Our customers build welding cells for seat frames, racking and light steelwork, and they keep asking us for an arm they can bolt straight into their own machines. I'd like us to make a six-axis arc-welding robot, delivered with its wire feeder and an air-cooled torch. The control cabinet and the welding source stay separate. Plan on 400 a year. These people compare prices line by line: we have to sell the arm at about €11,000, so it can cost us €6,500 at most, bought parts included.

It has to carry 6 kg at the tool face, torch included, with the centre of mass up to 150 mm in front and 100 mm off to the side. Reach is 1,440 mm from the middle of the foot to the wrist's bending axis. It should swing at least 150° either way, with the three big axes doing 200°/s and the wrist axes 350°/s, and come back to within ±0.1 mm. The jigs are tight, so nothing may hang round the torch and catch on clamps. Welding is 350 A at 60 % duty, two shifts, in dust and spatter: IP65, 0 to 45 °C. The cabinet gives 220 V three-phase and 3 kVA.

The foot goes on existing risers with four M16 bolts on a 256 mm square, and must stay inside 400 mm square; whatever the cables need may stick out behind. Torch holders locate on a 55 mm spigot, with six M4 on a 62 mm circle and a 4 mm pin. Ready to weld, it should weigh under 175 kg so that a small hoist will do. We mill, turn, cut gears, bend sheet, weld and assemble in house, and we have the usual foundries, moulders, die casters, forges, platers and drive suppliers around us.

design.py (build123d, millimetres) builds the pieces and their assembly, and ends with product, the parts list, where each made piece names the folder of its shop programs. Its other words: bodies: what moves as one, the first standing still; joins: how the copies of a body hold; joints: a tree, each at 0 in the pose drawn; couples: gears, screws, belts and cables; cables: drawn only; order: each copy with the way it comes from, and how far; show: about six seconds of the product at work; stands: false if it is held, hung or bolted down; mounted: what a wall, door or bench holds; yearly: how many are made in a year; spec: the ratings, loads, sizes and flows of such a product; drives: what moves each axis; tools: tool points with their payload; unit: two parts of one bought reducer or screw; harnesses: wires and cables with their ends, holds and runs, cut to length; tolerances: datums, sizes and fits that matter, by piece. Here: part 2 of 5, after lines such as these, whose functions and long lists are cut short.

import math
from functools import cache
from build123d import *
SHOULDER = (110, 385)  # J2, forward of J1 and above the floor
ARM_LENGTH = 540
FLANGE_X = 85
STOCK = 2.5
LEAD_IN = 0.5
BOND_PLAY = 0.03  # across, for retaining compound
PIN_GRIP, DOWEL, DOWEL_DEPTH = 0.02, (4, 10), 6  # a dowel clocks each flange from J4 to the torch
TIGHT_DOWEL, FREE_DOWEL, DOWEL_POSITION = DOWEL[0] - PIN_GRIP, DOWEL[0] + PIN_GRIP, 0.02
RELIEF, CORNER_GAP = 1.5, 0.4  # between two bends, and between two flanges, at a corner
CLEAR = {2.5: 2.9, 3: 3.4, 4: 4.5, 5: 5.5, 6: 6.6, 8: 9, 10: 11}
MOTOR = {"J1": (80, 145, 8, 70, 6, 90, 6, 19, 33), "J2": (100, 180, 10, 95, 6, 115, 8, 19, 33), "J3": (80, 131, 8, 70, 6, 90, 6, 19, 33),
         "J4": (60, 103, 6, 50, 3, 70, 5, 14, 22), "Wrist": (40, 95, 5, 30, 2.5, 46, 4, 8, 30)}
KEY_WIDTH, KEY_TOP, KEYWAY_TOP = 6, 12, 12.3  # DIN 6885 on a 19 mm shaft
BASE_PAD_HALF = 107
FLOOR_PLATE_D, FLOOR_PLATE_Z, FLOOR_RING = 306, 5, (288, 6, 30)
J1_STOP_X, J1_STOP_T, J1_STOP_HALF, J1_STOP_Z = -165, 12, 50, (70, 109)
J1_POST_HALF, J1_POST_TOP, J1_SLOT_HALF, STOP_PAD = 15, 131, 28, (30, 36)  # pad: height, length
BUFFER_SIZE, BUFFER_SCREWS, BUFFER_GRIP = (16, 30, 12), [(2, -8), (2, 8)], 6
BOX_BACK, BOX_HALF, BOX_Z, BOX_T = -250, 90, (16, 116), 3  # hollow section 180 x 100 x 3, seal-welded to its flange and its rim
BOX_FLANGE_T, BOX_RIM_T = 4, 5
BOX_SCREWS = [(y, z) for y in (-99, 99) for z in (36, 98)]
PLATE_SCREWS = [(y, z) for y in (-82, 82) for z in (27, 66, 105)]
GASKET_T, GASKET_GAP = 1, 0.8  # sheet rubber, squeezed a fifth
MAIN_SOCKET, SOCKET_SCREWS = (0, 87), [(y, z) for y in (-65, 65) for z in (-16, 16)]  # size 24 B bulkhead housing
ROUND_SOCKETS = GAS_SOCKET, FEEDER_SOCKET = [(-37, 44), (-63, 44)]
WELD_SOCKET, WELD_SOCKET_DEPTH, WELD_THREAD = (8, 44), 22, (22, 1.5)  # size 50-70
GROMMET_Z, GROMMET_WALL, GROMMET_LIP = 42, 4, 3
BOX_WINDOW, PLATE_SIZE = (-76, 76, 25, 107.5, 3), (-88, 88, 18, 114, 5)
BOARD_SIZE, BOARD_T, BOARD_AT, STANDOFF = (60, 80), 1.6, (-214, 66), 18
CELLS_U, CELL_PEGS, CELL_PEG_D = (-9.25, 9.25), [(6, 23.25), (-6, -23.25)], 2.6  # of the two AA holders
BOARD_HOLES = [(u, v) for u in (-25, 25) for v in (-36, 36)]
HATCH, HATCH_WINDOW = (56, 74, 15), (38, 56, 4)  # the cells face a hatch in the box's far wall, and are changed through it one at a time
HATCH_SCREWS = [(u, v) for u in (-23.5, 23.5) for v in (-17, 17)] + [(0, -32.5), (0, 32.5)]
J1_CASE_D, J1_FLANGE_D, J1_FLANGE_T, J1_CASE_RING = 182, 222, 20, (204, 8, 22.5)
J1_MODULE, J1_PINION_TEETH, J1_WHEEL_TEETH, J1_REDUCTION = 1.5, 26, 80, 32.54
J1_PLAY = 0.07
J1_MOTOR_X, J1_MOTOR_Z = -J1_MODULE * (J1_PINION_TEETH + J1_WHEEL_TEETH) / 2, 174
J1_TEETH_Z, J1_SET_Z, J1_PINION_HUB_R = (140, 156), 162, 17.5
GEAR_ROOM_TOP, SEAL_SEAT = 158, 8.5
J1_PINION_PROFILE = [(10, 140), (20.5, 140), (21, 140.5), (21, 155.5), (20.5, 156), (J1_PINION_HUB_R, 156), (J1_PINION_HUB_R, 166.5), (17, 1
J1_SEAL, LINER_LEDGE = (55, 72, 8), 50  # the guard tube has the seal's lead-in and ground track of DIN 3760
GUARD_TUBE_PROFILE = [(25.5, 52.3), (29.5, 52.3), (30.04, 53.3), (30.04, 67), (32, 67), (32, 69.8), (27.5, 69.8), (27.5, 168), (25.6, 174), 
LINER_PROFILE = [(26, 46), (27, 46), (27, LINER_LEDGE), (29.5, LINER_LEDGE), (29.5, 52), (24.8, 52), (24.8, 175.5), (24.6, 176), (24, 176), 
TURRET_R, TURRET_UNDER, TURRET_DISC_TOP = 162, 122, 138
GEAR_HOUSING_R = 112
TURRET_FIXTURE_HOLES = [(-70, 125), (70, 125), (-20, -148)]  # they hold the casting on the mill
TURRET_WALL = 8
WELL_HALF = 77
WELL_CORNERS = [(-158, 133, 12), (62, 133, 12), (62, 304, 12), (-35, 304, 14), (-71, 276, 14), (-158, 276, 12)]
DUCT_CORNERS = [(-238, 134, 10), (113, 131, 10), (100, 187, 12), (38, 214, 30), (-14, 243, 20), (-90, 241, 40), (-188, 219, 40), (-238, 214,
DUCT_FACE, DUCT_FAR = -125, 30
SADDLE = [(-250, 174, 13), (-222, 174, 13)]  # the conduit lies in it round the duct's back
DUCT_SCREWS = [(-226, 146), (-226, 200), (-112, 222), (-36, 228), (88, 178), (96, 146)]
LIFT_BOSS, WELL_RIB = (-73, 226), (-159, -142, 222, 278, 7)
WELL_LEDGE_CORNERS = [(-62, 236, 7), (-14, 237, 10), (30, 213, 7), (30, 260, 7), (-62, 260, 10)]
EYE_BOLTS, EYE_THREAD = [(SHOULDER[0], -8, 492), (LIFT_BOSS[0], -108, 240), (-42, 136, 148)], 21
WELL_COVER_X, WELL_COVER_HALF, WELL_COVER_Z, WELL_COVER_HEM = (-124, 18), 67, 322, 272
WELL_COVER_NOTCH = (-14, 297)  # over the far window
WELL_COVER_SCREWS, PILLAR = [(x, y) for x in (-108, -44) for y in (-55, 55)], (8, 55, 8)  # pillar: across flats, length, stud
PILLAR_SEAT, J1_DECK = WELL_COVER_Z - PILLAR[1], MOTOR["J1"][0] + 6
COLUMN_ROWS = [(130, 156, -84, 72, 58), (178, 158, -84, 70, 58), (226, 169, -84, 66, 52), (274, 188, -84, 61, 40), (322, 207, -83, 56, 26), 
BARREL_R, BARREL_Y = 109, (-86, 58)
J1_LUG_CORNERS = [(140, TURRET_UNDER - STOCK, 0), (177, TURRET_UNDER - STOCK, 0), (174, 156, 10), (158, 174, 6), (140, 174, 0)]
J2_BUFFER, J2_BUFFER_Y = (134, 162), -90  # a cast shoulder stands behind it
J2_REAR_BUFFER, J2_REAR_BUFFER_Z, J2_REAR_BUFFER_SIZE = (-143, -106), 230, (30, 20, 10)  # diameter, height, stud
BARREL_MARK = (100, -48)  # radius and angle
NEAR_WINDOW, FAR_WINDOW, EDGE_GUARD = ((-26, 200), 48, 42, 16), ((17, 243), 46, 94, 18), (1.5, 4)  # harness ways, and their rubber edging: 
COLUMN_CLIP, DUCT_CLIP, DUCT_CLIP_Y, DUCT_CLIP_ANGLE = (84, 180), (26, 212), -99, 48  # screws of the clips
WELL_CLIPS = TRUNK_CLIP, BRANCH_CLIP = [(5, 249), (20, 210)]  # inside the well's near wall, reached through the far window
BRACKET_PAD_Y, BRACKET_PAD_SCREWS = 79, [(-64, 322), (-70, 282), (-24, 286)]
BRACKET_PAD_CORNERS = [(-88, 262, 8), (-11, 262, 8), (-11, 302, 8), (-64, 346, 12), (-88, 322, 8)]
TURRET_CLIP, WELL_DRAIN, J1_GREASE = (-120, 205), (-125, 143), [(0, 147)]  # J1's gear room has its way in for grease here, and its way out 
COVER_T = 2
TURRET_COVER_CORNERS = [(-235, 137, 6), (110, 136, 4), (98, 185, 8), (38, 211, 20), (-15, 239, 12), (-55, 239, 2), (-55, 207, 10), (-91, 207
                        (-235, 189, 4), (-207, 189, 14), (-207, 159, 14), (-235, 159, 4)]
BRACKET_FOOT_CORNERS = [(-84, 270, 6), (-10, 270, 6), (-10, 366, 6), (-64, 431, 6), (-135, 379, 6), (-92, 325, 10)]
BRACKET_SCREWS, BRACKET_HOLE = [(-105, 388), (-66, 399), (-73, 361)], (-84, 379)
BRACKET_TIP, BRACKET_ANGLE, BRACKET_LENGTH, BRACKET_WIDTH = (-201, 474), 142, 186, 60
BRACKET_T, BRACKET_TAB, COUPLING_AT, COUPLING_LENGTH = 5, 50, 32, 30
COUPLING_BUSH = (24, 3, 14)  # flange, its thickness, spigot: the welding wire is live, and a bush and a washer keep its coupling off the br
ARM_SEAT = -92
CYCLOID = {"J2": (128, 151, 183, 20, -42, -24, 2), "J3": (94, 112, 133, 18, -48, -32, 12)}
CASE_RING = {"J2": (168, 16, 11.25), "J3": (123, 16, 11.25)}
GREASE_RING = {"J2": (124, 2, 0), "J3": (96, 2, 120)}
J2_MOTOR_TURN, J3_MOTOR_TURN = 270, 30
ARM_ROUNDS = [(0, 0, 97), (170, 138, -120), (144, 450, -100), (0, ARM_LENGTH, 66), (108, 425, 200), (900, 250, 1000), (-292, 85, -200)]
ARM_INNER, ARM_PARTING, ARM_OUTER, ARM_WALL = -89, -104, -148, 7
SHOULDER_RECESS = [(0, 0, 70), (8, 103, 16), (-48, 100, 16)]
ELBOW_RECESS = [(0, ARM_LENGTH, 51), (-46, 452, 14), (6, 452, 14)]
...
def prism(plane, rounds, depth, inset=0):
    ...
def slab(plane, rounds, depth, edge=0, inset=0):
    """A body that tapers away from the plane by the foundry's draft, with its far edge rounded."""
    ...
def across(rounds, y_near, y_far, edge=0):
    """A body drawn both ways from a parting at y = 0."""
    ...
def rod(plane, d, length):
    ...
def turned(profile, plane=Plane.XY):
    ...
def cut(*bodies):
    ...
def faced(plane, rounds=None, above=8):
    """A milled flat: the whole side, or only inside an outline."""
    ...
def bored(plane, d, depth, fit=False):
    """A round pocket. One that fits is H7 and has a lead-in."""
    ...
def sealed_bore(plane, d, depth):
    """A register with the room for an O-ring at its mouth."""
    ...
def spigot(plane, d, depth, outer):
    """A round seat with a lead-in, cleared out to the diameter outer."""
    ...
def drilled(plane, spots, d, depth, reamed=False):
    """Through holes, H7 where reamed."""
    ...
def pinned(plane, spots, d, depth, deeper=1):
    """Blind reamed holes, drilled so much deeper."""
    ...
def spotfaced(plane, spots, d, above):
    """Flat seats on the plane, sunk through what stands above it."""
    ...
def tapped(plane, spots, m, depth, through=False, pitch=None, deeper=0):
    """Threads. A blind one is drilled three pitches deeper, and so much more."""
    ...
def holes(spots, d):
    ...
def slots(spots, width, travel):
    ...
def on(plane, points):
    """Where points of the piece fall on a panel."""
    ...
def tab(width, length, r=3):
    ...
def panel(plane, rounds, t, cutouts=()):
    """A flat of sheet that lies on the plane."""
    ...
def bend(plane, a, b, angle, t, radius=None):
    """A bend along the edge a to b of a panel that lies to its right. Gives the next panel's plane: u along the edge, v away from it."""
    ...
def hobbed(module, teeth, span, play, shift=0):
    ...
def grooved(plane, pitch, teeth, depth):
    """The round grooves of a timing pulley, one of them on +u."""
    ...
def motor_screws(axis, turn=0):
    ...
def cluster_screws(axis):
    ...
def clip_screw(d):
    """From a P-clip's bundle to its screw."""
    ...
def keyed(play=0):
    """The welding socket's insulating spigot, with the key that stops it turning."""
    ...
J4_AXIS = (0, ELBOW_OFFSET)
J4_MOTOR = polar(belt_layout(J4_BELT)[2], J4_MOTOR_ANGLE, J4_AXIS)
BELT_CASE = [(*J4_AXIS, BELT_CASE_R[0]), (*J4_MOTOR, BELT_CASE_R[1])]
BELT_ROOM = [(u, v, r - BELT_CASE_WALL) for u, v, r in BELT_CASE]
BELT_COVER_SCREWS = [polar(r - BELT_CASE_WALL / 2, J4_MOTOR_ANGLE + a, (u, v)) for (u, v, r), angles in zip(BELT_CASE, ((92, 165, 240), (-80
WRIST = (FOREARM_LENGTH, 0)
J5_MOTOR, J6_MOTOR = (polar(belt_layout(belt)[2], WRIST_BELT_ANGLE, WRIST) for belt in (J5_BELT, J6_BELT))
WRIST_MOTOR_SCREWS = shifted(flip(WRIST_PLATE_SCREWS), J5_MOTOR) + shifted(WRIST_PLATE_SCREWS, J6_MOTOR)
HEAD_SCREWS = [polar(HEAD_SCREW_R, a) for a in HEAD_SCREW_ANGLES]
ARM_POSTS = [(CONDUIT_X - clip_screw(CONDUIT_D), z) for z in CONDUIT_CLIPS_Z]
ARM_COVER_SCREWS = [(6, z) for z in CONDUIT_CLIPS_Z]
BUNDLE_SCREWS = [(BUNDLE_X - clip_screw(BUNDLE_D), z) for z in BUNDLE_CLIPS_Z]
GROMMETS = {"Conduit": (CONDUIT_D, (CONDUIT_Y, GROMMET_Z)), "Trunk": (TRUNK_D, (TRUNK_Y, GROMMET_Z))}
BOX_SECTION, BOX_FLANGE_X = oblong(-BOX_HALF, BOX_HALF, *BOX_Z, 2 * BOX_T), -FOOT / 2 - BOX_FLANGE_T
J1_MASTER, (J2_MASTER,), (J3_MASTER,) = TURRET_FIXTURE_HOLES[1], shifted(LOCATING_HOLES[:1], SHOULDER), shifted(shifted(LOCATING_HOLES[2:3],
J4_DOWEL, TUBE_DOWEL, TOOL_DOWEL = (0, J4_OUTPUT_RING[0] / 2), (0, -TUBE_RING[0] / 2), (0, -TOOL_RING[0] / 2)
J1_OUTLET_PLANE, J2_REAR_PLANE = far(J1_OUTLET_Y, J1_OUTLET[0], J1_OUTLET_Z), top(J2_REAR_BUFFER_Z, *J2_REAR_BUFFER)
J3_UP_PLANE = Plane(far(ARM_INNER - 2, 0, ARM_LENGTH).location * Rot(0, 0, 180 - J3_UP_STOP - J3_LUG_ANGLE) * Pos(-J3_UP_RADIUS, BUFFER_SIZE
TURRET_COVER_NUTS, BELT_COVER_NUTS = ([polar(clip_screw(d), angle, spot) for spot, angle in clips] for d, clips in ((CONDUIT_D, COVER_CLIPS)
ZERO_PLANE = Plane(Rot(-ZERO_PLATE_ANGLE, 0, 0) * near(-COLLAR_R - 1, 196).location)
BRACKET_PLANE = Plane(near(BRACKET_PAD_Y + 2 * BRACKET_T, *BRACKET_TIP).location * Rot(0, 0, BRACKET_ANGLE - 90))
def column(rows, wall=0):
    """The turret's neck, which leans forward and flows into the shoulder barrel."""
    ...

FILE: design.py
@cache
def turret_casting():
    duct, deck = corners(DUCT_CORNERS), J1_MOTOR_Z + STOCK
    _, case_d, flange_d, _, seat, case_end, motor_y = CYCLOID["J2"]
    mouth, inner = near(DUCT_FACE - STOCK), WELL_HALF - TURRET_WALL
    with BuildPart() as casting:
        add(across(duct, DUCT_FACE - STOCK, DUCT_FAR))
        cut(slab(mouth, duct, DUCT_FACE - STOCK - DUCT_FAR + TURRET_WALL, inset=TURRET_WALL))
        add(slab(near(0), window((J2_REAR_BUFFER[0], J2_REAR_BUFFER_Z - 5), 38, 20, 3), 16 - J2_REAR_BUFFER[1]))
        for spot in DUCT_SCREWS:
            add(rod(near(DUCT_FACE - STOCK, *spot), 15, -22))
        add(prism(mouth, SADDLE, DUCT_FACE - STOCK - DUCT_FAR + 2, inset=-TURRET_WALL) & prism(mouth, duct, -200, inset=4))
        cut(prism(mouth, SADDLE, -200))
        add(across(corners(WELL_CORNERS), -WELL_HALF, WELL_HALF, 4))
        add(across(oblong(*WELL_RIB), -WELL_HALF - 7, WELL_HALF - 7, 5))
        add(slab(near(2 - WELL_HALF), corners(WELL_LEDGE_CORNERS), 8, 5))
        add(column(COLUMN_ROWS))
        add(slab(near(0), oblong(104, J2_BUFFER[0] + 8, 132, J2_BUFFER[1] + 20, 6), STOCK - J2_BUFFER_Y, 2))
        add(slab(near(0), oblong(96, J2_BUFFER[0] - 4, 145, J2_BUFFER[1] + 19, 5), BUFFER_SIZE[2] - J2_BUFFER_Y, 2))
        add(across(corners(J1_LUG_CORNERS), -10, 10))
        add(slab(near(50, *COLUMN_CLIP), window((0, 8), 20, 38, 8), 50 - BRACKET_PAD_Y - STOCK))
        cut(column(COLUMN_ROWS, TURRET_WALL))
        cut(prism(top(TURRET_UNDER), oblong(WELL_CORNERS[0][0] + TURRET_WALL, 52, -inner, inner, 8), 200))
        add(rod(top(TURRET_UNDER - STOCK), 2 * TURRET_R, 30) & across(oblong(-200, 200, 100, TURRET_DISC_TOP), -170, 170))
        add(rod(top(TURRET_UNDER), 2 * GEAR_HOUSING_R, 60) & across(oblong(-200, 200, 100, J1_MOTOR_Z - 2), -170, 170))
        add(prism(top(TURRET_UNDER, J1_MOTOR_X), window((0, 0), J1_DECK, J1_DECK, 11), deck - TURRET_UNDER))
        add(slab(near(inner + 20), [(*spot, 11) for spot in J1_GREASE], inner + 20 - GEAR_HOUSING_R - STOCK))
        add(across(disc(BARREL_R, SHOULDER), *BARREL_Y, 6))
        add(slab(near(-inner - 2), window(LIFT_BOSS, 33, 35, 11), 66, 8))
        add(slab(near(inner + 20), window((EYE_BOLTS[2][0], TURRET_DISC_TOP + 2), 32, 22, 3), inner + 6 - EYE_BOLTS[2][1]))
        for x, y in WELL_COVER_SCREWS:
            add(prism(top(PILLAR_SEAT + STOCK), window((x, y + math.copysign(7, y)), 13, 27, 6), -20))
        add(slab(near(inner), corners(BRACKET_PAD_CORNERS), inner - BRACKET_PAD_Y - STOCK))
        add(slab(near(inner + 2), window((TURRET_CLIP[0], TURRET_CLIP[1] + 8), 22, 44, 8), inner + 2 - BRACKET_PAD_Y - STOCK))
        cut(slab(near(BARREL_Y[0], *SHOULDER), disc(flange_d / 2), BARREL_Y[0] - seat + STOCK, 3))
        cut(slab(near(seat - STOCK, *SHOULDER), disc(case_d / 2 - STOCK), seat - STOCK - case_end - 10, 4))
        cut(slab(far(inner - 3, *SHOULDER), disc(BARREL_R - 11), motor_y + STOCK - inner + 3, 8))
        cut(rod(near(10, *SHOULDER), MOTOR["J2"][3] - 2 * STOCK, 30))
        cut(turned([(0, 110), (J1_CASE_D / 2 - STOCK, 110), (J1_CASE_D / 2 - STOCK, GEAR_ROOM_TOP - 5), (J1_CASE_D / 2 - 8, GEAR_ROOM_TOP), (J1_SEAL[0] / 2 + 2, GEAR_ROOM_TOP), (J1_SEAL[0] / 2 + 2, 180), (0, 180)]))
        cut(rod(top(J1_TEETH_Z[0] - 3, J1_MOTOR_X), 56, 45))
        cut(prism(near(-inner + 1), window(*NEAR_WINDOW), TURRET_WALL + 2))
        cut(prism(near(inner - 1), window(*FAR_WINDOW), -TURRET_WALL - 2))
        cut(prism(top(198), oblong(-18, 44, DUCT_FACE - 10, -86, 6), 50))  # the arm's bundle leaves here
        add(rod(near(-inner - 4, *polar(7, DUCT_CLIP_ANGLE + 90, DUCT_CLIP)), 28, STOCK - DUCT_CLIP_Y - inner - 4))
    return casting.part


def make_turret():
    _, case_d, flange_d, _, seat, case_end, motor_y = CYCLOID["J2"]
    j1_motor, j2_case, j2_motor = top(J1_MOTOR_Z, J1_MOTOR_X), near(seat, *SHOULDER), far(motor_y, *SHOULDER)
    boss_x, boss_z = LIFT_BOSS
    land = corners([(-250, 125, 10), (-135, 125, 10), (-110, 135.6, 10), (125, 135.6, 10), (125, 255, 10), (boss_x + 17, 255, 10), (boss_x + 17, boss_z - 18, 10), (boss_x - 17, boss_z - 18, 10), (boss_x - 17, 255, 10), (-250, 255, 10)])
    with BuildPart() as turret:
        add(turret_casting())
        faced(under(TURRET_UNDER))
        sealed_bore(under(TURRET_UNDER), J1_CASE_D, 16)
        bored(under(GEAR_ROOM_TOP), J1_SEAL[1], SEAL_SEAT, fit=True)  # for the 55 x 72 x 8 lip seal
        tapped(under(TURRET_UNDER), ring(*J1_CASE_RING), 8, 18)
        drilled(under(TURRET_UNDER), flip(TURRET_FIXTURE_HOLES), 8, TURRET_DISC_TOP - TURRET_UNDER, reamed=True)
        faced(j1_motor, window((0, 0), J1_DECK + 1, J1_DECK + 1, 10), 4)
        sealed_bore(j1_motor, MOTOR["J1"][3], 8)
        tapped(j1_motor, [s for s in motor_screws("J1") if s[0] < 0], MOTOR["J1"][6], 14)
        tapped(j1_motor, [s for s in motor_screws("J1") if s[0] > 0], MOTOR["J1"][6], J1_MOTOR_Z - GEAR_ROOM_TOP, through=True)
        bored(near(BARREL_Y[0], *SHOULDER), flange_d + 4, seat - BARREL_Y[0])
        sealed_bore(j2_case, case_d, case_end - seat + 2)
        tapped(j2_case, ring(*CASE_RING["J2"]), 8, 18)
        faced(near(DUCT_FACE), land, 4)
        tapped(near(DUCT_FACE), DUCT_SCREWS, 5, 10)
        faced(near(DUCT_CLIP_Y), disc(15, polar(7, DUCT_CLIP_ANGLE + 90, DUCT_CLIP)), 4)
        tapped(near(DUCT_CLIP_Y), [DUCT_CLIP], 5, 10)
        faced(near(J2_BUFFER_Y, *J2_BUFFER), oblong(-BUFFER_SIZE[0] / 2, 16, -23, 30, 8), BUFFER_SIZE[2] + 1)
        tapped(near(J2_BUFFER_Y, *J2_BUFFER), shifted(BUFFER_SCREWS, (0, 0), 180), 5, 12)
        faced(J2_REAR_PLANE, oblong(-28, 18, -26, 17, 9), 7)
        tapped(J2_REAR_PLANE, [(0, 0)], 8, 14, through=True)
        pinned(near(BARREL_Y[0]), [J2_MASTER], MASTER_PIN, 8)
        pinned(near(BARREL_Y[0]), [polar(*BARREL_MARK, SHOULDER)], GAUGE_PIN, GAUGE_DEPTH)
        for x, y, z in EYE_BOLTS:
            faced(top(z, x, y), disc(17), 5)
            tapped(top(z, x, y), [(0, 0)], 12, EYE_THREAD)
        spotfaced(top(PILLAR_SEAT), WELL_COVER_SCREWS, 16, STOCK)
        tapped(top(PILLAR_SEAT), WELL_COVER_SCREWS, 5, 10)
        bored(j2_motor.offset(STOCK), 146, STOCK)
        sealed_bore(j2_motor, MOTOR["J2"][3], 17)
        tapped(j2_motor, motor_screws("J2"), 8, 16, through=True)
        tapped(j2_motor, ring(*GREASE_RING["J2"]), 8, 16, through=True, pitch=1)
        faced(far(BRACKET_PAD_Y), flip(oblong(-140, 0, 184, 355, 10)), 4)
        tapped(far(BRACKET_PAD_Y), flip(BRACKET_PAD_SCREWS), 8, 10, through=True)
        tapped(far(BRACKET_PAD_Y, *TURRET_CLIP), [(0, -clip_screw(CONDUIT_D))], 5, 10, through=True)
        faced(far(BRACKET_PAD_Y, *COLUMN_CLIP), window((0, -8), 24, 42, 10), 4)
        tapped(far(BRACKET_PAD_Y, *COLUMN_CLIP), [(0, 0)], 5, 10)
        spotfaced(far(GEAR_HOUSING_R), flip(J1_GREASE), 15, 4)
        tapped(far(GEAR_HOUSING_R), flip(J1_GREASE), 8, 26, through=True, pitch=1)
        tapped(far(TURRET_WALL - WELL_HALF), flip(WELL_CLIPS), 5, 8)
        drilled(far(WELL_HALF), flip([WELL_DRAIN]), 8, TURRET_WALL)
    return turret.part


@cache
def lower_arm_casting():
    with BuildPart() as casting:
        for depth, edge in ((ARM_PARTING - ARM_OUTER, 16), (ARM_PARTING - ARM_INNER, 8)):
            add(slab(near(ARM_PARTING), ARM_ROUNDS, depth, edge))
            for lug in ARM_LUGS:  # they meet the buffers on turret and elbow
                add(slab(near(ARM_PARTING), corners(lug), math.copysign(12, depth)))
        for depth, edge in ((ARM_PARTING - ARM_OUTER - ARM_WALL, 10), (ARM_PARTING - ARM_INNER + ARM_WALL, 4)):
            cut(slab(near(ARM_PARTING), corners(ARM_ROOM_CORNERS), depth, edge))
        for recess in (SHOULDER_RECESS, ELBOW_RECESS):
            cut(slab(near(ARM_OUTER), recess, ARM_OUTER - RECESS_FLOOR + 2, 4))
        for spot in ARM_WINDOWS:
            cut(prism(near(ARM_OUTER), window(spot, 50, 70, 20), -ARM_WALL - 1))
        for spot in ARM_POSTS + ARM_COVER_SCREWS:
            add(slab(near(ARM_OUTER + 1), disc(8, spot), ARM_OUTER + 1 - ARM_COVER_Y + STOCK))
        for z in BUNDLE_CLIPS_Z:
            add(slab(near(ARM_OUTER + 1), window((BUNDLE_X - 8, z), 34, 16, 5), 4))
        add(slab(near(ARM_OUTER + 1), disc(9, ARM_EARTH), 4))
        add(slab(J3_UP_PLANE.offset(-6), oblong(-8, 8, BUFFER_SIZE[1] / 2 - 2, 40, 3), BUFFER_SIZE[2] + 6))  # the buffer's shoulder
    return casting.part


def make_lower_arm():
    with BuildPart() as arm:
        add(lower_arm_casting())
        drilled(far(ARM_INNER), flip(LOCATING_HOLES), 8, ARM_INNER - RECESS_FLOOR + 2, reamed=True)
        drilled(far(ARM_INNER), flip([RECESS_DRAIN]), 4, ARM_INNER - RECESS_FLOOR + 2)
        faced(J3_UP_PLANE, oblong(-18, 16, -22, BUFFER_SIZE[1] / 2, 6), BUFFER_SIZE[2] + 1)
        tapped(J3_UP_PLANE, BUFFER_SCREWS, 5, 12)
        faced(far(ARM_PARTING - 13), flip(oblong(J3_STOP_FACE, J3_STOP_FACE + 19, 386, 452, 9.2)), 26)
        for axis, z in (("J2", 0), ("J3", ARM_LENGTH)):
            carrier = CYCLOID[axis][0]
            bored(far(ARM_INNER, 0, z), carrier, ARM_INNER - ARM_SEAT, fit=True)
            drilled(far(ARM_SEAT, 0, z), flip(cluster_screws(axis)), CLEAR[8], ARM_SEAT - RECESS_FLOOR + 2)
            bored(near(RECESS_FLOOR - 2, 0, z), carrier - 2, 2)
        faced(near(ARM_COVER_Y))
        tapped(near(ARM_COVER_Y), ARM_POSTS + ARM_COVER_SCREWS, 5, 11)
        for z in BUNDLE_CLIPS_Z:
            faced(near(ARM_OUTER - 1), window((BUNDLE_X - 8, z), 42, 19, 9.2), 3)
        faced(near(ARM_OUTER - 1), window(ARM_EARTH, 26, 19, 9.2), 3)
        tapped(near(ARM_OUTER - 1), BUNDLE_SCREWS + [ARM_EARTH], 5, ARM_WALL + 2, through=True)
    return arm.part


@cache
def elbow_casting():
    _, case_d, flange_d, _, seat, _, motor_y = CYCLOID["J3"]
    cover_x, seat_x, front_x = BELT_CASE_X
    shoulder = HOOD_TOP - HOOD_BEVEL
    gable = corners([(-HOOD_HALF, 114, 0), (20, 112, 0), (HOOD_HALF, HOOD_SKIRTS[1] - 10, 6), (HOOD_HALF, shoulder, 6), (HOOD_HALF - HOOD_BEVEL, HOOD_TOP, 6),
                     (0, HOOD_TOP + 1, 0), (HOOD_BEVEL - HOOD_HALF, HOOD_TOP, 6), (-HOOD_HALF, shoulder, 6)])
    foot = front(HOOD_WALL_CORNERS[1][0] + NECK_BLEND - 2, *J4_AXIS)
    blend = rod(foot, 2 * (NECK_R + NECK_BLEND) - 2, -NECK_BLEND - 2) - Solid.make_torus(NECK_R + NECK_BLEND - 0.2, NECK_BLEND, foot)
    with BuildPart() as casting:
        add(across(ELBOW_ROUNDS, *ELBOW_Y, 10))
        add(across(disc(ELBOW_RING_R), ELBOW_RING_Y, motor_y + STOCK, 2))
        add(across(corners(ELBOW_LUG_CORNERS), -42, 10, 5))
        add(slab(near(-60), shifted(oblong(ELBOW_RING_R - 7, J3_UP_RADIUS + 7, -28, 0.3, 2), (0, 0), J3_LUG_ANGLE), -62 - ARM_INNER))
        add(slab(near(0), [(*(0.8 * v for v in J3_MASTER), 12), (*J3_MASTER, 9.5)], -ELBOW_SIDE))
        add(across(corners(HOOD_WALL_CORNERS), -80, 80) & prism(front(140), gable, 40))
        add(across(oblong(HOOD_TOP_SCREW[0] - 9, 154, HOOD_TOP - 14, HOOD_TOP + 0.5, 3), -10, 10))
        add(rod(front(NECK_X[0], *J4_AXIS), 2 * NECK_R, NECK_X[1] + STOCK - NECK_X[0]))
        add(blend & prism(front(140), gable, 40, inset=1))
        add(prism(front(cover_x - STOCK), BELT_CASE, front_x - cover_x + STOCK))
        cut(slab(front(cover_x - STOCK), BELT_ROOM, seat_x - cover_x, inset=1))
        cut(turned([(0, 70), (43, 70), (43, J4_X[1] + STOCK), (53, J4_X[1] + STOCK), (53, 190), (0, 190)], front(0, *J4_AXIS)))
        cut(prism(front(seat_x - 5), window(J4_MOTOR, 65, 63, 8, J4_MOTOR_ANGLE), front_x - seat_x + 5))
        cut(slab(near(ELBOW_RING_Y), disc(flange_d / 2 - 1), ELBOW_RING_Y - seat + STOCK, 2))
        cut(slab(near(seat - STOCK), disc(case_d / 2 - STOCK), seat - STOCK + 2, 1))
        cut(rod(near(20), MOTOR["J3"][3] - 2 * STOCK, 30))
        cut(slab(near(ELBOW_Y[1]), corners(ELBOW_POCKET_CORNERS), 54, 2))
    return casting.part

def make_elbow():
    _, case_d, flange_d, _, seat, case_end, motor_y = CYCLOID["J3"]
    cover_x, seat_x, front_x = BELT_CASE_X
    nose, bearing_d, bearing_seat = NECK_X[1], J4_BEARING[1], J4_BEARING[2] + J4_FLOAT
    with BuildPart() as elbow:
        add(elbow_casting())
        bored(near(ELBOW_RING_Y), flange_d + 3, seat - ELBOW_RING_Y)
        sealed_bore(near(seat), case_d, case_end - seat + 2)
        tapped(near(seat), ring(*CASE_RING["J3"]), 5, 14)
        faced(near(ELBOW_SIDE), oblong(72, HOOD_X[1] + 1, HOOD_SKIRTS[0] - 1, 150, 10), 3)
        tapped(near(ELBOW_SIDE), [HOOD_SCREW, POST_AT], 5, 13)
        spotfaced(near(J3_BUFFER_SEAT), [J3_BUFFER], J3_BUFFER_SIZE[0], 14)
        tapped(near(J3_BUFFER_SEAT), [J3_BUFFER], 8, 14)
        pinned(near(ELBOW_SIDE), [J3_MASTER], MASTER_PIN, 10)
        faced(far(motor_y), [(0, 0, 58), (-30, 0, 57)], 4)
        sealed_bore(far(motor_y), MOTOR["J3"][3], 15)
        tapped(far(motor_y), motor_screws("J3", J3_MOTOR_TURN), 6, 14, through=True)
        tapped(far(motor_y), ring(*GREASE_RING["J3"]), 8, 14, through=True, pitch=1)
        faced(front(nose))
        bored(front(nose, *J4_AXIS), bearing_d, bearing_seat, fit=True)
        bored(front(nose - bearing_seat, *J4_AXIS), J4_FLANGE_D + 1, nose - bearing_seat - J4_X[1])
        bored(front(J4_X[1], *J4_AXIS), J4_BODY_D, J4_X[1] - seat_x, fit=True)
        tapped(front(J4_X[1], *J4_AXIS), ring(*J4_CASE_RING), 4, 12)
        spotfaced(front(160, *J4_AXIS), [J4_MASTER], 12, 8)
        drilled(front(160, *J4_AXIS), [J4_MASTER], J4_MASTER_PIN, 10, reamed=True)
        faced(back(cover_x), flip([(u, v, r + 0.3) for u, v, r in BELT_CASE]), STOCK)
        faced(back(seat_x), flip(BELT_ROOM[1:]), seat_x - cover_x)
        tapped(back(cover_x), flip(BELT_COVER_SCREWS), 4, 9)
        tapped(back(seat_x), flip(shifted(J4_PLATE_SCREWS, J4_MOTOR, J4_MOTOR_ANGLE)), 4, front_x - seat_x, through=True)
        faced(top(ELBOW_PAD_Z), corners([(-70, -85, 10), (68, -85, 10), (68, -50, 10), (26, -50, 1), (26, 24, 10), (-70, 24, 10)]), 100)
        tapped(top(ELBOW_PAD_Z), FEEDER_FOOT_SCREWS, 6, 11)
        tapped(top(ELBOW_PAD_Z), [polar(clip_screw(BUNDLE_D), 180 + ELBOW_CLIP_ANGLE, ELBOW_CLIP), ELBOW_EARTH], 5, 10)
        faced(top(HOOD_TOP - HOOD_T), oblong(115, HOOD_X[1] + 0.5, -24, 24, 10), 4)
        tapped(top(HOOD_TOP - HOOD_T), [HOOD_TOP_SCREW], 5, 13, through=True)
    return elbow.part


@cache
def collar_casting():
    parting, (lug_back, lug_top, lug_half) = front(COLLAR_X[1] + STOCK), COLLAR_LUG
    with BuildPart() as casting:
        add(slab(parting, disc(COLLAR_R), COLLAR_X[0] - COLLAR_X[1] - STOCK, 4))
        add(slab(parting, corners([(-lug_half - 10, 40, 9), (lug_half + 10, 40, 9), (lug_half, lug_top, 10), (-lug_half, lug_top, 10)]), lug_back - COLLAR_X[1] - STOCK, 6))
        add(slab(parting, window(polar(COLLAR_R - 6, 180 - ZERO_PLATE_ANGLE), 18, 50, 3, -ZERO_PLATE_ANGLE), COLLAR_X[0] + 2 - COLLAR_X[1] - STOCK))
        add(slab(front(lug_back + 3), [(*J4_MASTER, 8), (0, lug_top - 10, 7)], -3 - COLLAR_NUB, 2))
        add(slab(front(COLLAR_X[0]), disc(J4_BEARING[0] / 2 + 3), J4_X[3] - 2 - STOCK - COLLAR_X[0]))
        cut(turned([(0, 120), (27.5, 120), (27.5, 156), (36, 156), (37, 186), (TUBE_BORE_R, 196), (TUBE_BORE_R, TUBE_X[0] + STOCK), (TUBE_FLANGE_R - 3, TUBE_X[0] + STOCK), (TUBE_FLANGE_R - 2, 240), (0, 240)], front(0)))
    return casting.part


def make_collar():
    end = J4_X[3] - 2
    with BuildPart() as collar:
        add(collar_casting())
        faced(back(end))
        spigot(back(end), J4_BEARING[0] - 2, NECK_X[1] - J4_BEARING[2] - 2 - end, 130)
        spigot(back(NECK_X[1] - J4_BEARING[2] - 2), J4_BEARING[0] - BOND_PLAY, J4_BEARING[2] + 2, 130)
        bored(back(end), J4_OUTPUT_D, 2, fit=True)
        bored(back(J4_X[3]), J4_SEAL[1], J4_SEAL_SEAT, fit=True)  # for the 50 x 58 x 4 lip seal
        faced(front(COLLAR_X[1]))
        bored(front(COLLAR_X[1]), 2 * TUBE_FLANGE_R, TUBE_FLANGE_T, fit=True)
        bored(front(200), 78, 200 - COLLAR_SEAT)
        drilled(front(COLLAR_SEAT), ring(*J4_OUTPUT_RING), CLEAR[5], COLLAR_SEAT - J4_X[3])
        tapped(front(TUBE_X[0]), ring(*TUBE_RING), 5, 14)
        pinned(front(TUBE_X[0]), [TUBE_DOWEL], TIGHT_DOWEL, DOWEL_DEPTH)
        pinned(back(J4_X[3]), flip([J4_DOWEL]), TIGHT_DOWEL, DOWEL_DEPTH)
        drilled(front(COLLAR_X[1]), [J4_MASTER], J4_MASTER_PIN, COLLAR_X[1] - COLLAR_LUG[0] + COLLAR_NUB, reamed=True)
        faced(ZERO_PLANE, window((8, 0), 70, 62, 10), 4)
    return collar.part


def tube_screw_plane(x, angle, radius):
    return Plane(Rot(TUBE_COVER_TURN + angle, 0, 0) * top(radius, x).location)


@cache
def forearm_tube_casting():
    (x0, x1), rim, t = TUBE_X, TUBE_FLANGE_R + STOCK, TUBE_FLANGE_T + 2
    with BuildPart() as casting:
        add(turned([(TUBE_BORE_R, x0 - STOCK), (rim, x0 - 2), (rim, x0 + t), (TUBE_R + 2, x0 + t + 1), (TUBE_R + 2, x1 - t - 1), (rim, x1 - t), (rim, x1 + 2), (TUBE_BORE_R, x1 + STOCK)], front(0)))
        for x in TUBE_COVER_X:
            cut(prism(tube_screw_plane(x, 0, 30), window((0, 0), *TUBE_WINDOW, 14), 30))
    return casting.part


def tube_profile():
    (x0, x1), rim, t = TUBE_X, TUBE_FLANGE_R - 0.04, TUBE_FLANGE_T
    return [(TUBE_BORE_R - 2, x0), (rim - LEAD_IN, x0), (rim, x0 + LEAD_IN), (rim, x0 + t), (TUBE_R, x0 + t), (TUBE_R, x1 - t), (rim, x1 - t), (rim, x1 - LEAD_IN), (rim - LEAD_IN, x1), (TUBE_BORE_R - 2, x1)]


def make_forearm_tube():
    with BuildPart() as tube:
        add(forearm_tube_casting())
        add(turned(tube_profile(), front(0)), mode=Mode.INTERSECT)
        for plane, dowel in ((back(TUBE_X[0]), flip([TUBE_DOWEL])), (front(TUBE_X[1]), [TUBE_DOWEL])):
            drilled(plane, ring(*TUBE_RING), CLEAR[5], TUBE_FLANGE_T)
            drilled(plane, dowel, FREE_DOWEL, TUBE_FLANGE_T, reamed=True)
        for middle in TUBE_COVER_X:
            for x, angle in TUBE_COVER_SCREWS:
                tapped(tube_screw_plane(middle + x, angle, TUBE_R), [(0, 0)], 4, TUBE_R - TUBE_BORE_R + 0.5, through=True)
    return tube.part


@cache
def wrist_body_casting():
    box, (x0, x1) = corners(MOTOR_BOX_CORNERS), WRIST_FLANGE_X
    mouth, floor = near(CHEEK_FACE - STOCK), WRIST_MOTOR_Y - 2
    with BuildPart() as casting:
        add(rod(front(x0 - STOCK), 2 * WRIST_FLANGE_R, 40) & across(oblong(x0 - 20, x1, -90, 90), -80, 80))
        add(across(oblong(x0 - STOCK, x1 - 6, 60, 90, 4), -14, 14, 2))
        add(rod(front(x1 - 4, *WRIST_FLANGE_BOSS), 10, 10))
        add(across(corners(GUSSET_CORNERS), -60, 60) & rod(front(x0), 2 * GUSSET_R, 130))
        add(slab(near(0), corners(SIDE_BLOCK_CORNERS), -SIDE_BLOCK_Y, 2))
        add(across(box, CHEEK_INNER - 2, MOTOR_BOX_FACE + STOCK))
        add(slab(near(CHEEK_INNER), CHEEK_ROUNDS, CHEEK_INNER - CHEEK_FACE + STOCK, inset=-0.7))
        cut(slab(mouth, CHEEK_ROOM, CHEEK_FACE - STOCK - floor, 2))
        cut(slab(near(floor - 1), corners([(634, 16, 8), (730, -16, 8), (730, 48, 8), (634, 88, 8)]), floor - CHEEK_INNER + 5, 3))
        cut(prism(near(MOTOR_BOX_FACE + STOCK), box, MOTOR_BOX_FACE + STOCK - WRIST_MOTOR_Y - 8, inset=5.5))
        for spot in MOTOR_BOX_SCREWS:
            add(rod(near(MOTOR_BOX_FACE + STOCK, *spot), 10, 20))
        cut(rod(front(x0 - 5), 2 * TUBE_BORE_R, 140) & prism(front(x0 - 5), oblong(-50, 50, -50, MOTOR_BOX_CORNERS[0][1] - 0.5), 140))  # the torch cable's way
        add(prism(near(WRIST_EARTH_Y + 2, *WRIST_EARTH), corners([(-6.5, -6.5, 6), (6.5, -6.5, 6), (6.5, 11, 0), (-6.5, 11, 0)]), 20))
        for spot in (J5_MOTOR, J6_MOTOR):
            cut(prism(near(floor - 1), window(spot, 45, 42, 3), -12))
        cut(rod(near(CHEEK_INNER, *WRIST), J5_BODY_D - 2 * STOCK, 30))
    return casting.part


def make_wrist_body():
    with BuildPart() as body:
        add(wrist_body_casting())
        faced(near(CHEEK_FACE))
        faced(near(WRIST_MOTOR_Y), corners([(511, 32, 4.5), (566, 32, 4), (566, 27, 4.5), (630, 27, 4.5), (630, 88, 4.5), (511, 88, 4.5)]), WRIST_MOTOR_Y - CHEEK_FACE)
        tapped(near(CHEEK_FACE), WRIST_COVER_SCREWS, 4, 9)
        tapped(near(WRIST_MOTOR_Y), WRIST_MOTOR_SCREWS, 4, 9)
        bored(far(CHEEK_INNER, *WRIST), J5_FLANGE_D + 1, CHEEK_INNER - J5_Y[2])
        bored(far(J5_Y[2], *WRIST), J5_BODY_D, 14, fit=True)
        tapped(far(J5_Y[2], *WRIST), ring(*J5_CASE_RING), 3, 7)
        faced(far(MOTOR_BOX_FACE), flip(oblong(495, 635, 21, 122, 9.5)), 30)
        tapped(far(MOTOR_BOX_FACE), flip(MOTOR_BOX_SCREWS), 4, 11.5)
        faced(far(WRIST_EARTH_Y, *WRIST_EARTH), oblong(-14, 14, -7.5, 14, 6), 3)
        tapped(far(WRIST_EARTH_Y, *WRIST_EARTH), [(0, 0)], 5, 11)
        faced(back(WRIST_FLANGE_X[0]))
        bored(back(WRIST_FLANGE_X[0]), 2 * TUBE_FLANGE_R, TUBE_FLANGE_T, fit=True)
        tapped(back(TUBE_X[1]), ring(*TUBE_RING), 5, 10)
        pinned(back(TUBE_X[1]), flip([TUBE_DOWEL]), TIGHT_DOWEL, DOWEL_DEPTH)
        drilled(back(TUBE_X[1]), flip([WRIST_BUSH_AT]), WRIST_BUSH[1], WRIST_BUSH[2] + 2)
        pinned(front(*CHEEK_GAUGE), [(0, 0)], GAUGE_PIN, GAUGE_DEPTH, deeper=0)
    return body.part


@cache
def wrist_cover_casting():
    rim = CHEEK_FACE - GASKET_GAP + 2
    with BuildPart() as casting:
        add(slab(near(rim), CHEEK_ROUNDS, rim - WRIST_COVER_TOP, 6))
        cut(slab(near(rim), CHEEK_ROOM, rim - WRIST_COVER_TOP - WRIST_COVER_WALL, WRIST_COVER_COVE))
    return casting.part


def make_wrist_cover():
    with BuildPart() as cover:
        add(wrist_cover_casting())
        faced(far(CHEEK_FACE - GASKET_GAP))
        spotfaced(near(WRIST_COVER_SEAT), WRIST_COVER_SCREWS, WRIST_COVER_SEAT_D, 8)
        drilled(near(WRIST_COVER_SEAT), WRIST_COVER_SCREWS, CLEAR[4], CHEEK_FACE - WRIST_COVER_SEAT)
    return cover.part


@cache
def wrist_head_casting():
    (x0, x1), r = HEAD_X, HEAD_R
    with BuildPart() as casting:
        add(turned([(0, x0 - 1), (r - 5, x0), (r - 1.5, x0 + 1.5), (r, x0 + 5), (r, x1 + STOCK), (0, x1 + STOCK)], front(0, 0, CARTRIDGE_THROW)))
        add(slab(near(EAR_Y[0]), EAR_ROUNDS, EAR_Y[0] - EAR_Y[1] + 2, 3))
        cut(turned([(0, x0 - 2), (24, x0 - 2), (16.5, x0 + 6), (16.5, 52), (31, 52), (32, 80), (0, 80)], front(0)))  # it flares where the torch cable bends
        cut(rod(front(-40, J6_SHAFT_Y), END_CAP[0] - 6, 56))
    return casting.part


def make_wrist_head():
    mouth, (room_d, floor), seat = front(HEAD_X[1], 0, CARTRIDGE_THROW), GEAR_ROOM, J6_BEARING[2] + BACKING_RING_T
    key_seat = far(HEAD_BORE / 2 + SWIVEL_KEY_THREAD, SWIVEL_KEY_X)
    with BuildPart() as head:
        add(wrist_head_casting())
        faced(near(EAR_Y[1]))
        bored(near(EAR_Y[1]), J5_OUTPUT_D, J5_Y[0] - EAR_Y[1], fit=True)
        spotfaced(near(J6_SHAFT_Y - 8), [(0, 0)], 18, 14)
        pinned(near(J5_Y[0]), [HEAD_DOWEL], TIGHT_DOWEL, DOWEL_DEPTH)
        faced(front(HEAD_X[1]))
        bored(mouth, CARTRIDGE_D, seat, fit=True)
        bored(front(HEAD_X[1] - seat), room_d, HEAD_X[1] - seat - floor)
        bored(front(floor), J6_SEAL[1], floor - J6_SEAL_X, fit=True)
        bored(front(J6_SEAL_X), J6_SEAL[0] + 2, 4)
        bored(front(J6_SEAL_X - 4), HEAD_BORE, 16, fit=True)
        tapped(mouth, ring(*CARTRIDGE_RING), 3, 8.5)
        bored(back(-EAR_ROUNDS[0][2], J6_SHAFT_Y), END_CAP[0], PINION_BEARINGS_X[0] + EAR_ROUNDS[0][2], fit=True)
        spotfaced(back(J6_PINION_X[1] + 1), [(J6_SHAFT_Y, 0)], 16, 50)
        bored(back(PINION_BEARINGS_X[0], J6_SHAFT_Y), SHAFT_SEAT, PINION_BEARINGS_X[1] + SHAFT_BEARING[2] + SEAT_SHIM[2] - PINION_BEARINGS_X[0], fit=True)
        spotfaced(far(HEAD_SCREW_SEAT), HEAD_SCREWS, 8, 5)
        drilled(far(HEAD_SCREW_SEAT), HEAD_SCREWS, CLEAR[4], HEAD_SCREW_SEAT - J5_Y[0])
        for x, y in HEAD_GREASE:
            spotfaced(far(y, x), [(0, 0)], 15, 2)
            tapped(far(y, x), [(0, 0)], 8, 9, through=True, pitch=1)
        spotfaced(key_seat, [(0, 0)], 6, HEAD_R)
        tapped(key_seat, [(0, 0)], SWIVEL_KEY[0], SWIVEL_KEY_THREAD + 0.5, through=True)
        pinned(near(EAR_Y[1]), EAR_MARKS, GAUGE_PIN, GAUGE_DEPTH)
        for spot in (EAR_GAUGE, HEAD_GAUGE):
            pinned(top(*spot), [(0, 0)], GAUGE_PIN, GAUGE_DEPTH, deeper=0)
    return head.part


# ======== Sheet metal and gaskets

def make_floor_plate():
    with BuildPart() as plate:
        panel(Plane.XY, disc(FLOOR_PLATE_D / 2), COVER_T, holes(ring(*FLOOR_RING), 5) + holes([(60, 0)], 8))
    return plate.part


def make_j1_stop():
    low, high = J1_STOP_Z[0], J1_STOP_Z[1] - 0.4
    side = [(J1_STOP_HALF, low, 2), (J1_STOP_HALF, high, 2), (J1_POST_HALF, high, 2), (J1_POST_HALF, J1_POST_TOP, 1)]
    with BuildPart() as stop:
        panel(front(J1_STOP_X - J1_STOP_T), corners(side + [(-u, v, r) for u, v, r in reversed(side)]), J1_STOP_T)
    return stop.part


def make_stop_pad():
    with BuildPart() as pad:
        with BuildSketch():
            Rectangle(J1_STOP_T, STOP_PAD[0])
        extrude(amount=STOP_PAD[1])
    return pad.part


def box_blank():
    start, length = front(BOX_BACK + BOX_RIM_T), BOX_FLANGE_X - BOX_BACK - BOX_RIM_T
    with BuildPart() as blank:
        add(prism(start, BOX_SECTION, length))
        cut(prism(start, BOX_SECTION, length, inset=BOX_T))
    return blank.part


def make_connector_box():
    with BuildPart() as box:
        add(box_blank())
        faced(far(BOX_HALF - BOX_T - 0.5, *BOARD_AT), window((0, 0), *HATCH_WINDOW))
        drilled(far(BOX_HALF, *BOARD_AT), BOARD_HOLES, CLEAR[3], BOX_T)
        tapped(far(BOX_HALF, *BOARD_AT), HATCH_SCREWS, 4, BOX_T, through=True)
    return box.part


def make_battery_hatch():
    with BuildPart() as hatch:
        panel(Plane.XY, window((0, 0), *HATCH), BOX_T, holes(HATCH_SCREWS, CLEAR[4]))
    return hatch.part


def make_hatch_gasket():
    with BuildPart() as gasket:
        panel(Plane.XY, window((0, 0), *HATCH), GASKET_T, [window((0, 0), *HATCH_WINDOW)] + holes(HATCH_SCREWS, CLEAR[4]))
    return gasket.part


def make_box_flange():
    ways = [disc(d / 2 + GROMMET_WALL, spot) for d, spot in GROMMETS.values()]
    with BuildPart() as flange:
        panel(Plane.XY, oblong(-BASE_PAD_HALF, BASE_PAD_HALF, BOX_Z[0] - 4.5, BOX_Z[1] + 4.5, 4), BOX_FLANGE_T, holes(BOX_SCREWS, 6) + ways)
    return flange.part


def make_box_rim():
    with BuildPart() as rim:
        panel(Plane.XY, BOX_SECTION, BOX_RIM_T, [oblong(*BOX_WINDOW)])
        tapped(under(0), flip(PLATE_SCREWS), 4, BOX_RIM_T, through=True)
    return rim.part


def make_connector_gasket():
    with BuildPart() as gasket:
        panel(Plane.XY, oblong(*PLATE_SIZE), GASKET_T, [oblong(*BOX_WINDOW)] + holes(PLATE_SCREWS, 5))
    return gasket.part


def make_connector_plate():
    sockets = [window(MAIN_SOCKET, 112, 35, 2), shifted(keyed(0.15), WELD_SOCKET)] + holes(ROUND_SOCKETS, 16.3)
    with BuildPart() as plate:
        panel(Plane.XY, oblong(*PLATE_SIZE), BOX_T, sockets + holes(PLATE_SCREWS, 5) + holes(shifted(SOCKET_SCREWS, MAIN_SOCKET), CLINCH[4][0]))
    return plate.part


def make_well_cover():
    t, nose, (notch_x, notch_z) = COVER_T, WELL_COVER_X[1], WELL_COVER_NOTCH
    tail, half, drop, notch = WELL_COVER_X[0] + 2 * t, WELL_COVER_HALF - 2 * t, WELL_COVER_Z - t - WELL_COVER_HEM, WELL_COVER_Z - t - notch_z
    length, width, wing, lap = nose - tail - t, 2 * (half - t), 2 * t - CORNER_GAP, 3 * t
    skirt = [(0, 0, 0), (length, 0, 0), (length + wing, t, 0), (length + wing, drop, 2)]
    notched = skirt + [(nose - notch_x, drop, 3), (nose - notch_x, notch, 6), (0, notch, 3)]
    with BuildPart() as cover:  # one hood over the J1 motor, its plugs and the harness's way through J1
        roof = panel(top(WELL_COVER_Z), corners([(tail + t, -half, 0), (nose, -half, 0), (nose, half, 0), (tail + t, half, 0), (tail, half - t, 0), (tail, t - half, 0)]), t, holes(WELL_COVER_SCREWS, 6))
        panel(bend(roof, (nose, -half), (tail + t, -half), -90, t), corners(skirt + [(0, drop, 3)]), t)
        panel(bend(roof, (tail + t, half), (nose, half), -90, t), corners([(length - u, v, r) for u, v, r in reversed(notched)]), t)
        panel(bend(roof, (tail, t - half), (tail, half - t), -90, t), corners([(0, 0, 0), (width, 0, 0), (width + lap, t, 0), (width + lap, drop, 2), (-lap, drop, 2), (-lap, t, 0)]), t)
    return cover.part


def make_turret_cover():
    with BuildPart() as cover:
        panel(Plane.XY, corners(TURRET_COVER_CORNERS), COVER_T, holes(DUCT_SCREWS, 6) + holes(TURRET_COVER_NUTS, CLINCH[5][0]))
    return cover.part


def make_wire_bracket_foot():
    with BuildPart() as foot:
        panel(Plane.XY, corners(BRACKET_FOOT_CORNERS), BRACKET_T, holes(BRACKET_PAD_SCREWS + BRACKET_SCREWS + [BRACKET_HOLE], CLEAR[8]))
    return foot.part


def make_wire_bracket_arm():
    half, t, screws = BRACKET_WIDTH / 2, BRACKET_T, on(BRACKET_PLANE, [(x, 0, z) for x, z in BRACKET_SCREWS])
    with BuildPart() as arm:
        panel(BRACKET_PLANE, corners([(-half, -BRACKET_LENGTH, 5), (half + 8, -BRACKET_LENGTH, 5), (half + 8, -140, 5), (half, -128, 5), (half, 0, 0), (-half, 0, 0)]), t, holes(screws, CLEAR[8]))
        panel(bend(BRACKET_PLANE, (-half, 0), (half, 0), -90, t), tab(BRACKET_WIDTH, BRACKET_TAB), t, holes([(half, COUPLING_AT)], COUPLING_BUSH[2] + 0.3))
    return arm.part


def make_arm_cover():
    t, (z0, z1) = ARM_COVER_T, ARM_COVER_Z
    x0, x1 = ARM_COVER_X[0] + 2 * t, ARM_COVER_X[1] - 2 * t
    with BuildPart() as cover:
        face = panel(near(ARM_COVER_Y), oblong(x0, x1, z0, z1), t, holes(ARM_POSTS + ARM_COVER_SCREWS, 6))
        for a, b in (((x0, z0), (x0, z1)), ((x1, z1), (x1, z0))):
            panel(bend(face, a, b, -90, t), tab(z1 - z0, ARM_OUTER - ARM_COVER_Y - t - 1.5), t)
    return cover.part


def make_elbow_hood():
    t, radius = HOOD_T, 5
    setback, x0, x1 = radius * math.tan(math.pi / 8), HOOD_X[0] + 2 * t, HOOD_X[1]
    half, slope, length = HOOD_HALF - t - HOOD_BEVEL - setback, HOOD_BEVEL * math.sqrt(2) - 2 * setback, x1 - x0
    near_drop, far_drop = (HOOD_TOP - t - HOOD_BEVEL - setback - z for z in HOOD_SKIRTS)
    with BuildPart() as hood:
        roof = panel(top(HOOD_TOP - t), oblong(x0, x1, -half, half), t, holes([HOOD_TOP_SCREW], 6.5))
        sides = []
        for a, b in (((x1, -half), (x0, -half)), ((x0, half), (x1, half))):
            shoulder = panel(bend(roof, a, b, -45, t, radius), oblong(0, length, 0, slope), t)
            sides.append(bend(shoulder, (0, slope), (length, slope), -45, t, radius))
        screws = on(sides[0], [(x, 0, z) for x, z in (HOOD_SCREW, POST_AT)])
        panel(sides[0], corners([(0, 0, 0), (length, 0, 0), (length, near_drop, 4), (0, near_drop, 20)]), t, holes(screws, 6.5))
        panel(sides[1], tab(length, far_drop), t)
        width, wing, drop = 2 * (half - RELIEF), HOOD_BEVEL + 4, HOOD_TOP - 2 * t - HOOD_SKIRTS[1]
        gable = corners([(0, 0, 0), (width, 0, 0), (width + wing, wing - 4, 4), (width + wing, drop, 4), (-wing, drop, 4), (-wing, wing - 4, 4)])
        panel(bend(roof, (x0, RELIEF - half), (x0, half - RELIEF), -90, t), gable, t)
    return hood.part


def make_belt_cover():
    with BuildPart() as cover:
        panel(Plane.XY, BELT_CASE, BELT_COVER_T, holes(BELT_COVER_SCREWS, CLEAR[4]) + holes([J4_AXIS], 52.5) + holes(BELT_COVER_NUTS, CLINCH[5][0]))
        tapped(top(BELT_COVER_T, *J4_AXIS), ring(*SLEEVE_RING), 3, BELT_COVER_T, through=True)
    return cover.part


def make_belt_gasket():
    with BuildPart() as gasket:
        panel(Plane.XY, BELT_CASE, GASKET_T, [BELT_ROOM] + holes(BELT_COVER_SCREWS, CLEAR[4]))
    return gasket.part


def make_j4_motor_plate():
    with BuildPart() as plate:
        panel(Plane.XY, disc(J4_PLATE_R), J4_PLATE_T, slots(J4_PLATE_SCREWS, CLEAR[4], TENSION_TRAVEL) + holes([(0, 0)], MOTOR["J4"][3] + 0.3))
        tapped(top(J4_PLATE_T), motor_screws("J4"), 5, J4_PLATE_T, through=True)
    return plate.part


def make_wrist_motor_plate():
    with BuildPart() as plate:
        panel(Plane.XY, corners(WRIST_PLATE_CORNERS), WRIST_PLATE_T, slots(WRIST_PLATE_SCREWS, CLEAR[4], TENSION_TRAVEL) + holes([(0, 0)], MOTOR["Wrist"][3] + 0.3))
        tapped(top(WRIST_PLATE_T), motor_screws("Wrist"), 4, WRIST_PLATE_T, through=True)
    return plate.part

def make_tube_cover():
    with BuildPart() as cover:
        with BuildSketch(Plane.XZ.rotated((-TUBE_COVER_ARC / 2, 0, 0))):
            with Locations((0, TUBE_R + TUBE_COVER_T / 2)):
                Rectangle(TUBE_COVER_LENGTH, TUBE_COVER_T)
        revolve(axis=Axis.X, revolution_arc=TUBE_COVER_ARC)
        for x, angle in TUBE_COVER_SCREWS:
            drilled(tube_screw_plane(x, angle - TUBE_COVER_TURN, TUBE_R + TUBE_COVER_T), [(0, 0)], 5, 2 * TUBE_COVER_T)
    return cover.part


def make_wrist_gasket():
    with BuildPart() as gasket:
        panel(Plane.XY, CHEEK_ROUNDS, GASKET_T, [CHEEK_ROOM] + holes(WRIST_COVER_SCREWS, CLEAR[4]))
    return gasket.part


def make_motor_box_cover():
    with BuildPart() as cover:
        panel(Plane.XY, oblong(*MOTOR_BOX_LID), MOTOR_BOX_LID_T, holes(MOTOR_BOX_SCREWS, CLEAR[4]))
    return cover.part


def make_motor_box_gasket():
    x0, x1, z0, z1, r = MOTOR_BOX_LID
    with BuildPart() as gasket:
        panel(Plane.XY, oblong(*MOTOR_BOX_LID), GASKET_T, [oblong(x0 + 10, x1 - 10, z0 + 10, z1 - 10, r)] + holes(MOTOR_BOX_SCREWS, CLEAR[4]))
    return gasket.part


def make_name_plate():
    with BuildPart() as plate:
        panel(Plane.XY, corners(NAME_PLATE_CORNERS), ZERO_PLATE[2])
    return plate.part


def make_zero_plate():
    with BuildPart() as plate:
        panel(Plane.XY, window((0, 0), *ZERO_PLATE[:2], 1.5), ZERO_PLATE[2])
    return plate.part


def make_feeder_foot():
    t, (x0, x1), half = FEEDER_T, FEEDER_FOOT_X, FEEDER_HALF - 2 * FEEDER_T
    length, step, low = x1 - x0, FEEDER_TRAY_X[1] + 2 - x0, FEEDER_Z - ELBOW_PAD_Z - 4 * t - 0.5
    cheek = [(0, 0, 0), (length, 0, 0), (length, low + 10, 4), (step + 22, low + 10, 10), (step, low, 4), (0, low, 3)]
    with BuildPart() as foot:
        sole = panel(top(ELBOW_PAD_Z), oblong(x0, x1, -half, half), t, holes(FEEDER_FOOT_SCREWS, CLEAR[6]))
        panel(bend(sole, (x0, half), (x1, half), 90, t), corners(cheek), t)
        panel(bend(sole, (x1, -half), (x0, -half), 90, t), corners([(length - u, v, r) for u, v, r in reversed(cheek)]), t)
        drilled(near(-FEEDER_HALF), FEEDER_SIDE_SCREWS, CLINCH[6][0], t)
        drilled(far(FEEDER_HALF), flip(FEEDER_SIDE_SCREWS), CLINCH[6][0], t)
    return foot.part


def make_feeder_tray():
    t, (x0, x1), half = FEEDER_T, FEEDER_TRAY_X, TRAY_HALF - 2 * FEEDER_T
    with BuildPart() as tray:
        deck = panel(top(FEEDER_Z - t), oblong(x0, x1, -half, half), t, holes(FEEDER_SCREWS, FEEDER_BUSH_HOLE))
        for a, b in (((x0, half), (x1, half)), ((x1, -half), (x0, -half))):
            panel(bend(deck, a, b, -90, t), tab(x1 - x0, 19, 8), t)
        drilled(near(-TRAY_HALF), FEEDER_SIDE_SCREWS, 7, t)
        drilled(far(TRAY_HALF), flip(FEEDER_SIDE_SCREWS), 7, t)
    return tray.part


def make_battery_board():
    with BuildPart() as board:
        panel(Plane.XY, window((0, 0), *BOARD_SIZE), BOARD_T, holes(BOARD_HOLES, 3.2) + holes([peg for u in CELLS_U for peg in shifted(CELL_PEGS, (u, 0))], CELL_PEG_D))
    return board.part


# ======== Turned pieces, each about its own z

def make_guard_tube():
    with BuildPart() as tube:
        add(turned(GUARD_TUBE_PROFILE))
    return tube.part


def make_harness_liner():
    with BuildPart() as liner:  # it lies free in the guard tube, so that the harness rubs on no steel
        add(turned(LINER_PROFILE))
    return liner.part


def make_j1_pinion():
    with BuildPart() as pinion:
        add(turned(J1_PINION_PROFILE))
        hobbed(J1_MODULE, J1_PINION_TEETH, J1_TEETH_Z, J1_PLAY)
        cut(prism(top(J1_TEETH_Z[0]), oblong(0, KEYWAY_TOP, -KEY_WIDTH / 2, KEY_WIDTH / 2), 30))
        tapped(front(J1_PINION_HUB_R, 0, J1_SET_Z), [(0, 0)], 4, 7, through=True)
    return pinion.part


def make_j4_pulley():
    rear, length = J4_PULLEY_PROFILE[0][1], J4_X[0] - J4_PULLEY_PROFILE[0][1]
    with BuildPart() as pulley:  # HTD 5M
        add(turned(J4_PULLEY_PROFILE))
        grooved(under(rear), J4_BELT[0], J4_BELT[2], PULLEY_WIDTH)
        drilled(under(rear), ring(*J4_INPUT_RING), CLEAR[3], length)
    return pulley.part


def make_guide_sleeve():
    with BuildPart() as sleeve:
        add(turned(SLEEVE_PROFILE))
        drilled(under(SLEEVE_PROFILE[0][1]), ring(*SLEEVE_RING), CLEAR[3], 3)
    return sleeve.part


def make_clip_post():
    with BuildPart() as post:
        add(turned(POST_PROFILE))
    return post.part


def make_j6_pinion_shaft():
    with BuildPart() as shaft:
        add(turned(J6_PINION_PROFILE))
        hobbed(WRIST_MODULE, J6_PINION_TEETH, J6_PINION_X, J6_PLAY, J6_SHIFT)
        drilled(near(-SHAFT_D / 2), [(0, WHEEL_PIN[2])], WHEEL_PIN[0] - PIN_GRIP, SHAFT_D, reamed=True)
    return shaft.part


def make_bearing_spacer():
    with BuildPart() as spacer:
        add(turned(SPACER_PROFILE))
    return spacer.part


def make_j6_input_shaft():
    with BuildPart() as shaft:
        add(turned(J6_INPUT_PROFILE))
        drilled(near(-SHAFT_D / 2), [(0, PINION_PIN[2] - J6_SHAFT_Y)], PINION_PIN[0] - PIN_GRIP, SHAFT_D, reamed=True)
        faced(front(SHAFT_D / 2 - FLAT_DEPTH), window((0, -J6_BELT_Y), 24, 5.5), 2)
    return shaft.part


def make_j6_wheel():
    with BuildPart() as wheel:
        add(turned(J6_WHEEL_PROFILE))
        hobbed(WRIST_MODULE, J6_WHEEL_TEETH, J6_WHEEL_X, J6_PLAY, -J6_SHIFT)
        tapped(top(J6_JOURNAL_END), ring(*J6_WHEEL_RING), 2.5, 8)
    return wheel.part


def make_tool_flange():
    with BuildPart() as flange:  # hollow-wrist face: registers of 55 and 50, six M4 and a dowel of 4
        add(turned(TOOL_FLANGE_PROFILE))
        tapped(top(FLANGE_X), ring(*TOOL_RING), 4, 8, through=True)
        drilled(top(FLANGE_X), [TOOL_DOWEL], TIGHT_DOWEL, 8, reamed=True)
        drilled(top(J6_SCREW_SEAT), ring(*J6_WHEEL_RING), CLEAR[2.5], J6_SCREW_SEAT - J6_JOURNAL_END)
        pinned(far(*FLANGE_GAUGE), [(0, 0)], GAUGE_PIN, GAUGE_DEPTH, deeper=0)
    return flange.part


def make_bearing_cartridge():
    rear, (circle, count, start) = CARTRIDGE_PROFILE[0][1], CARTRIDGE_RING
    slot, = slots([(0, -circle / 2)], *CARTRIDGE_SLOT)
    with BuildPart() as cartridge:
        add(turned(CARTRIDGE_PROFILE))
        bored(under(rear, 0, -CARTRIDGE_THROW), J6_BEARING[1], HEAD_X[1] - rear, fit=True)
        bored(under(HEAD_X[1], 0, -CARTRIDGE_THROW), RING_LAND_D, CARTRIDGE_T + 0.5)
        for k in range(count):
            faced(top(HEAD_X[1]), shifted(slot, (0, 0), start + 360 * k / count), CARTRIDGE_T)
    return cartridge.part
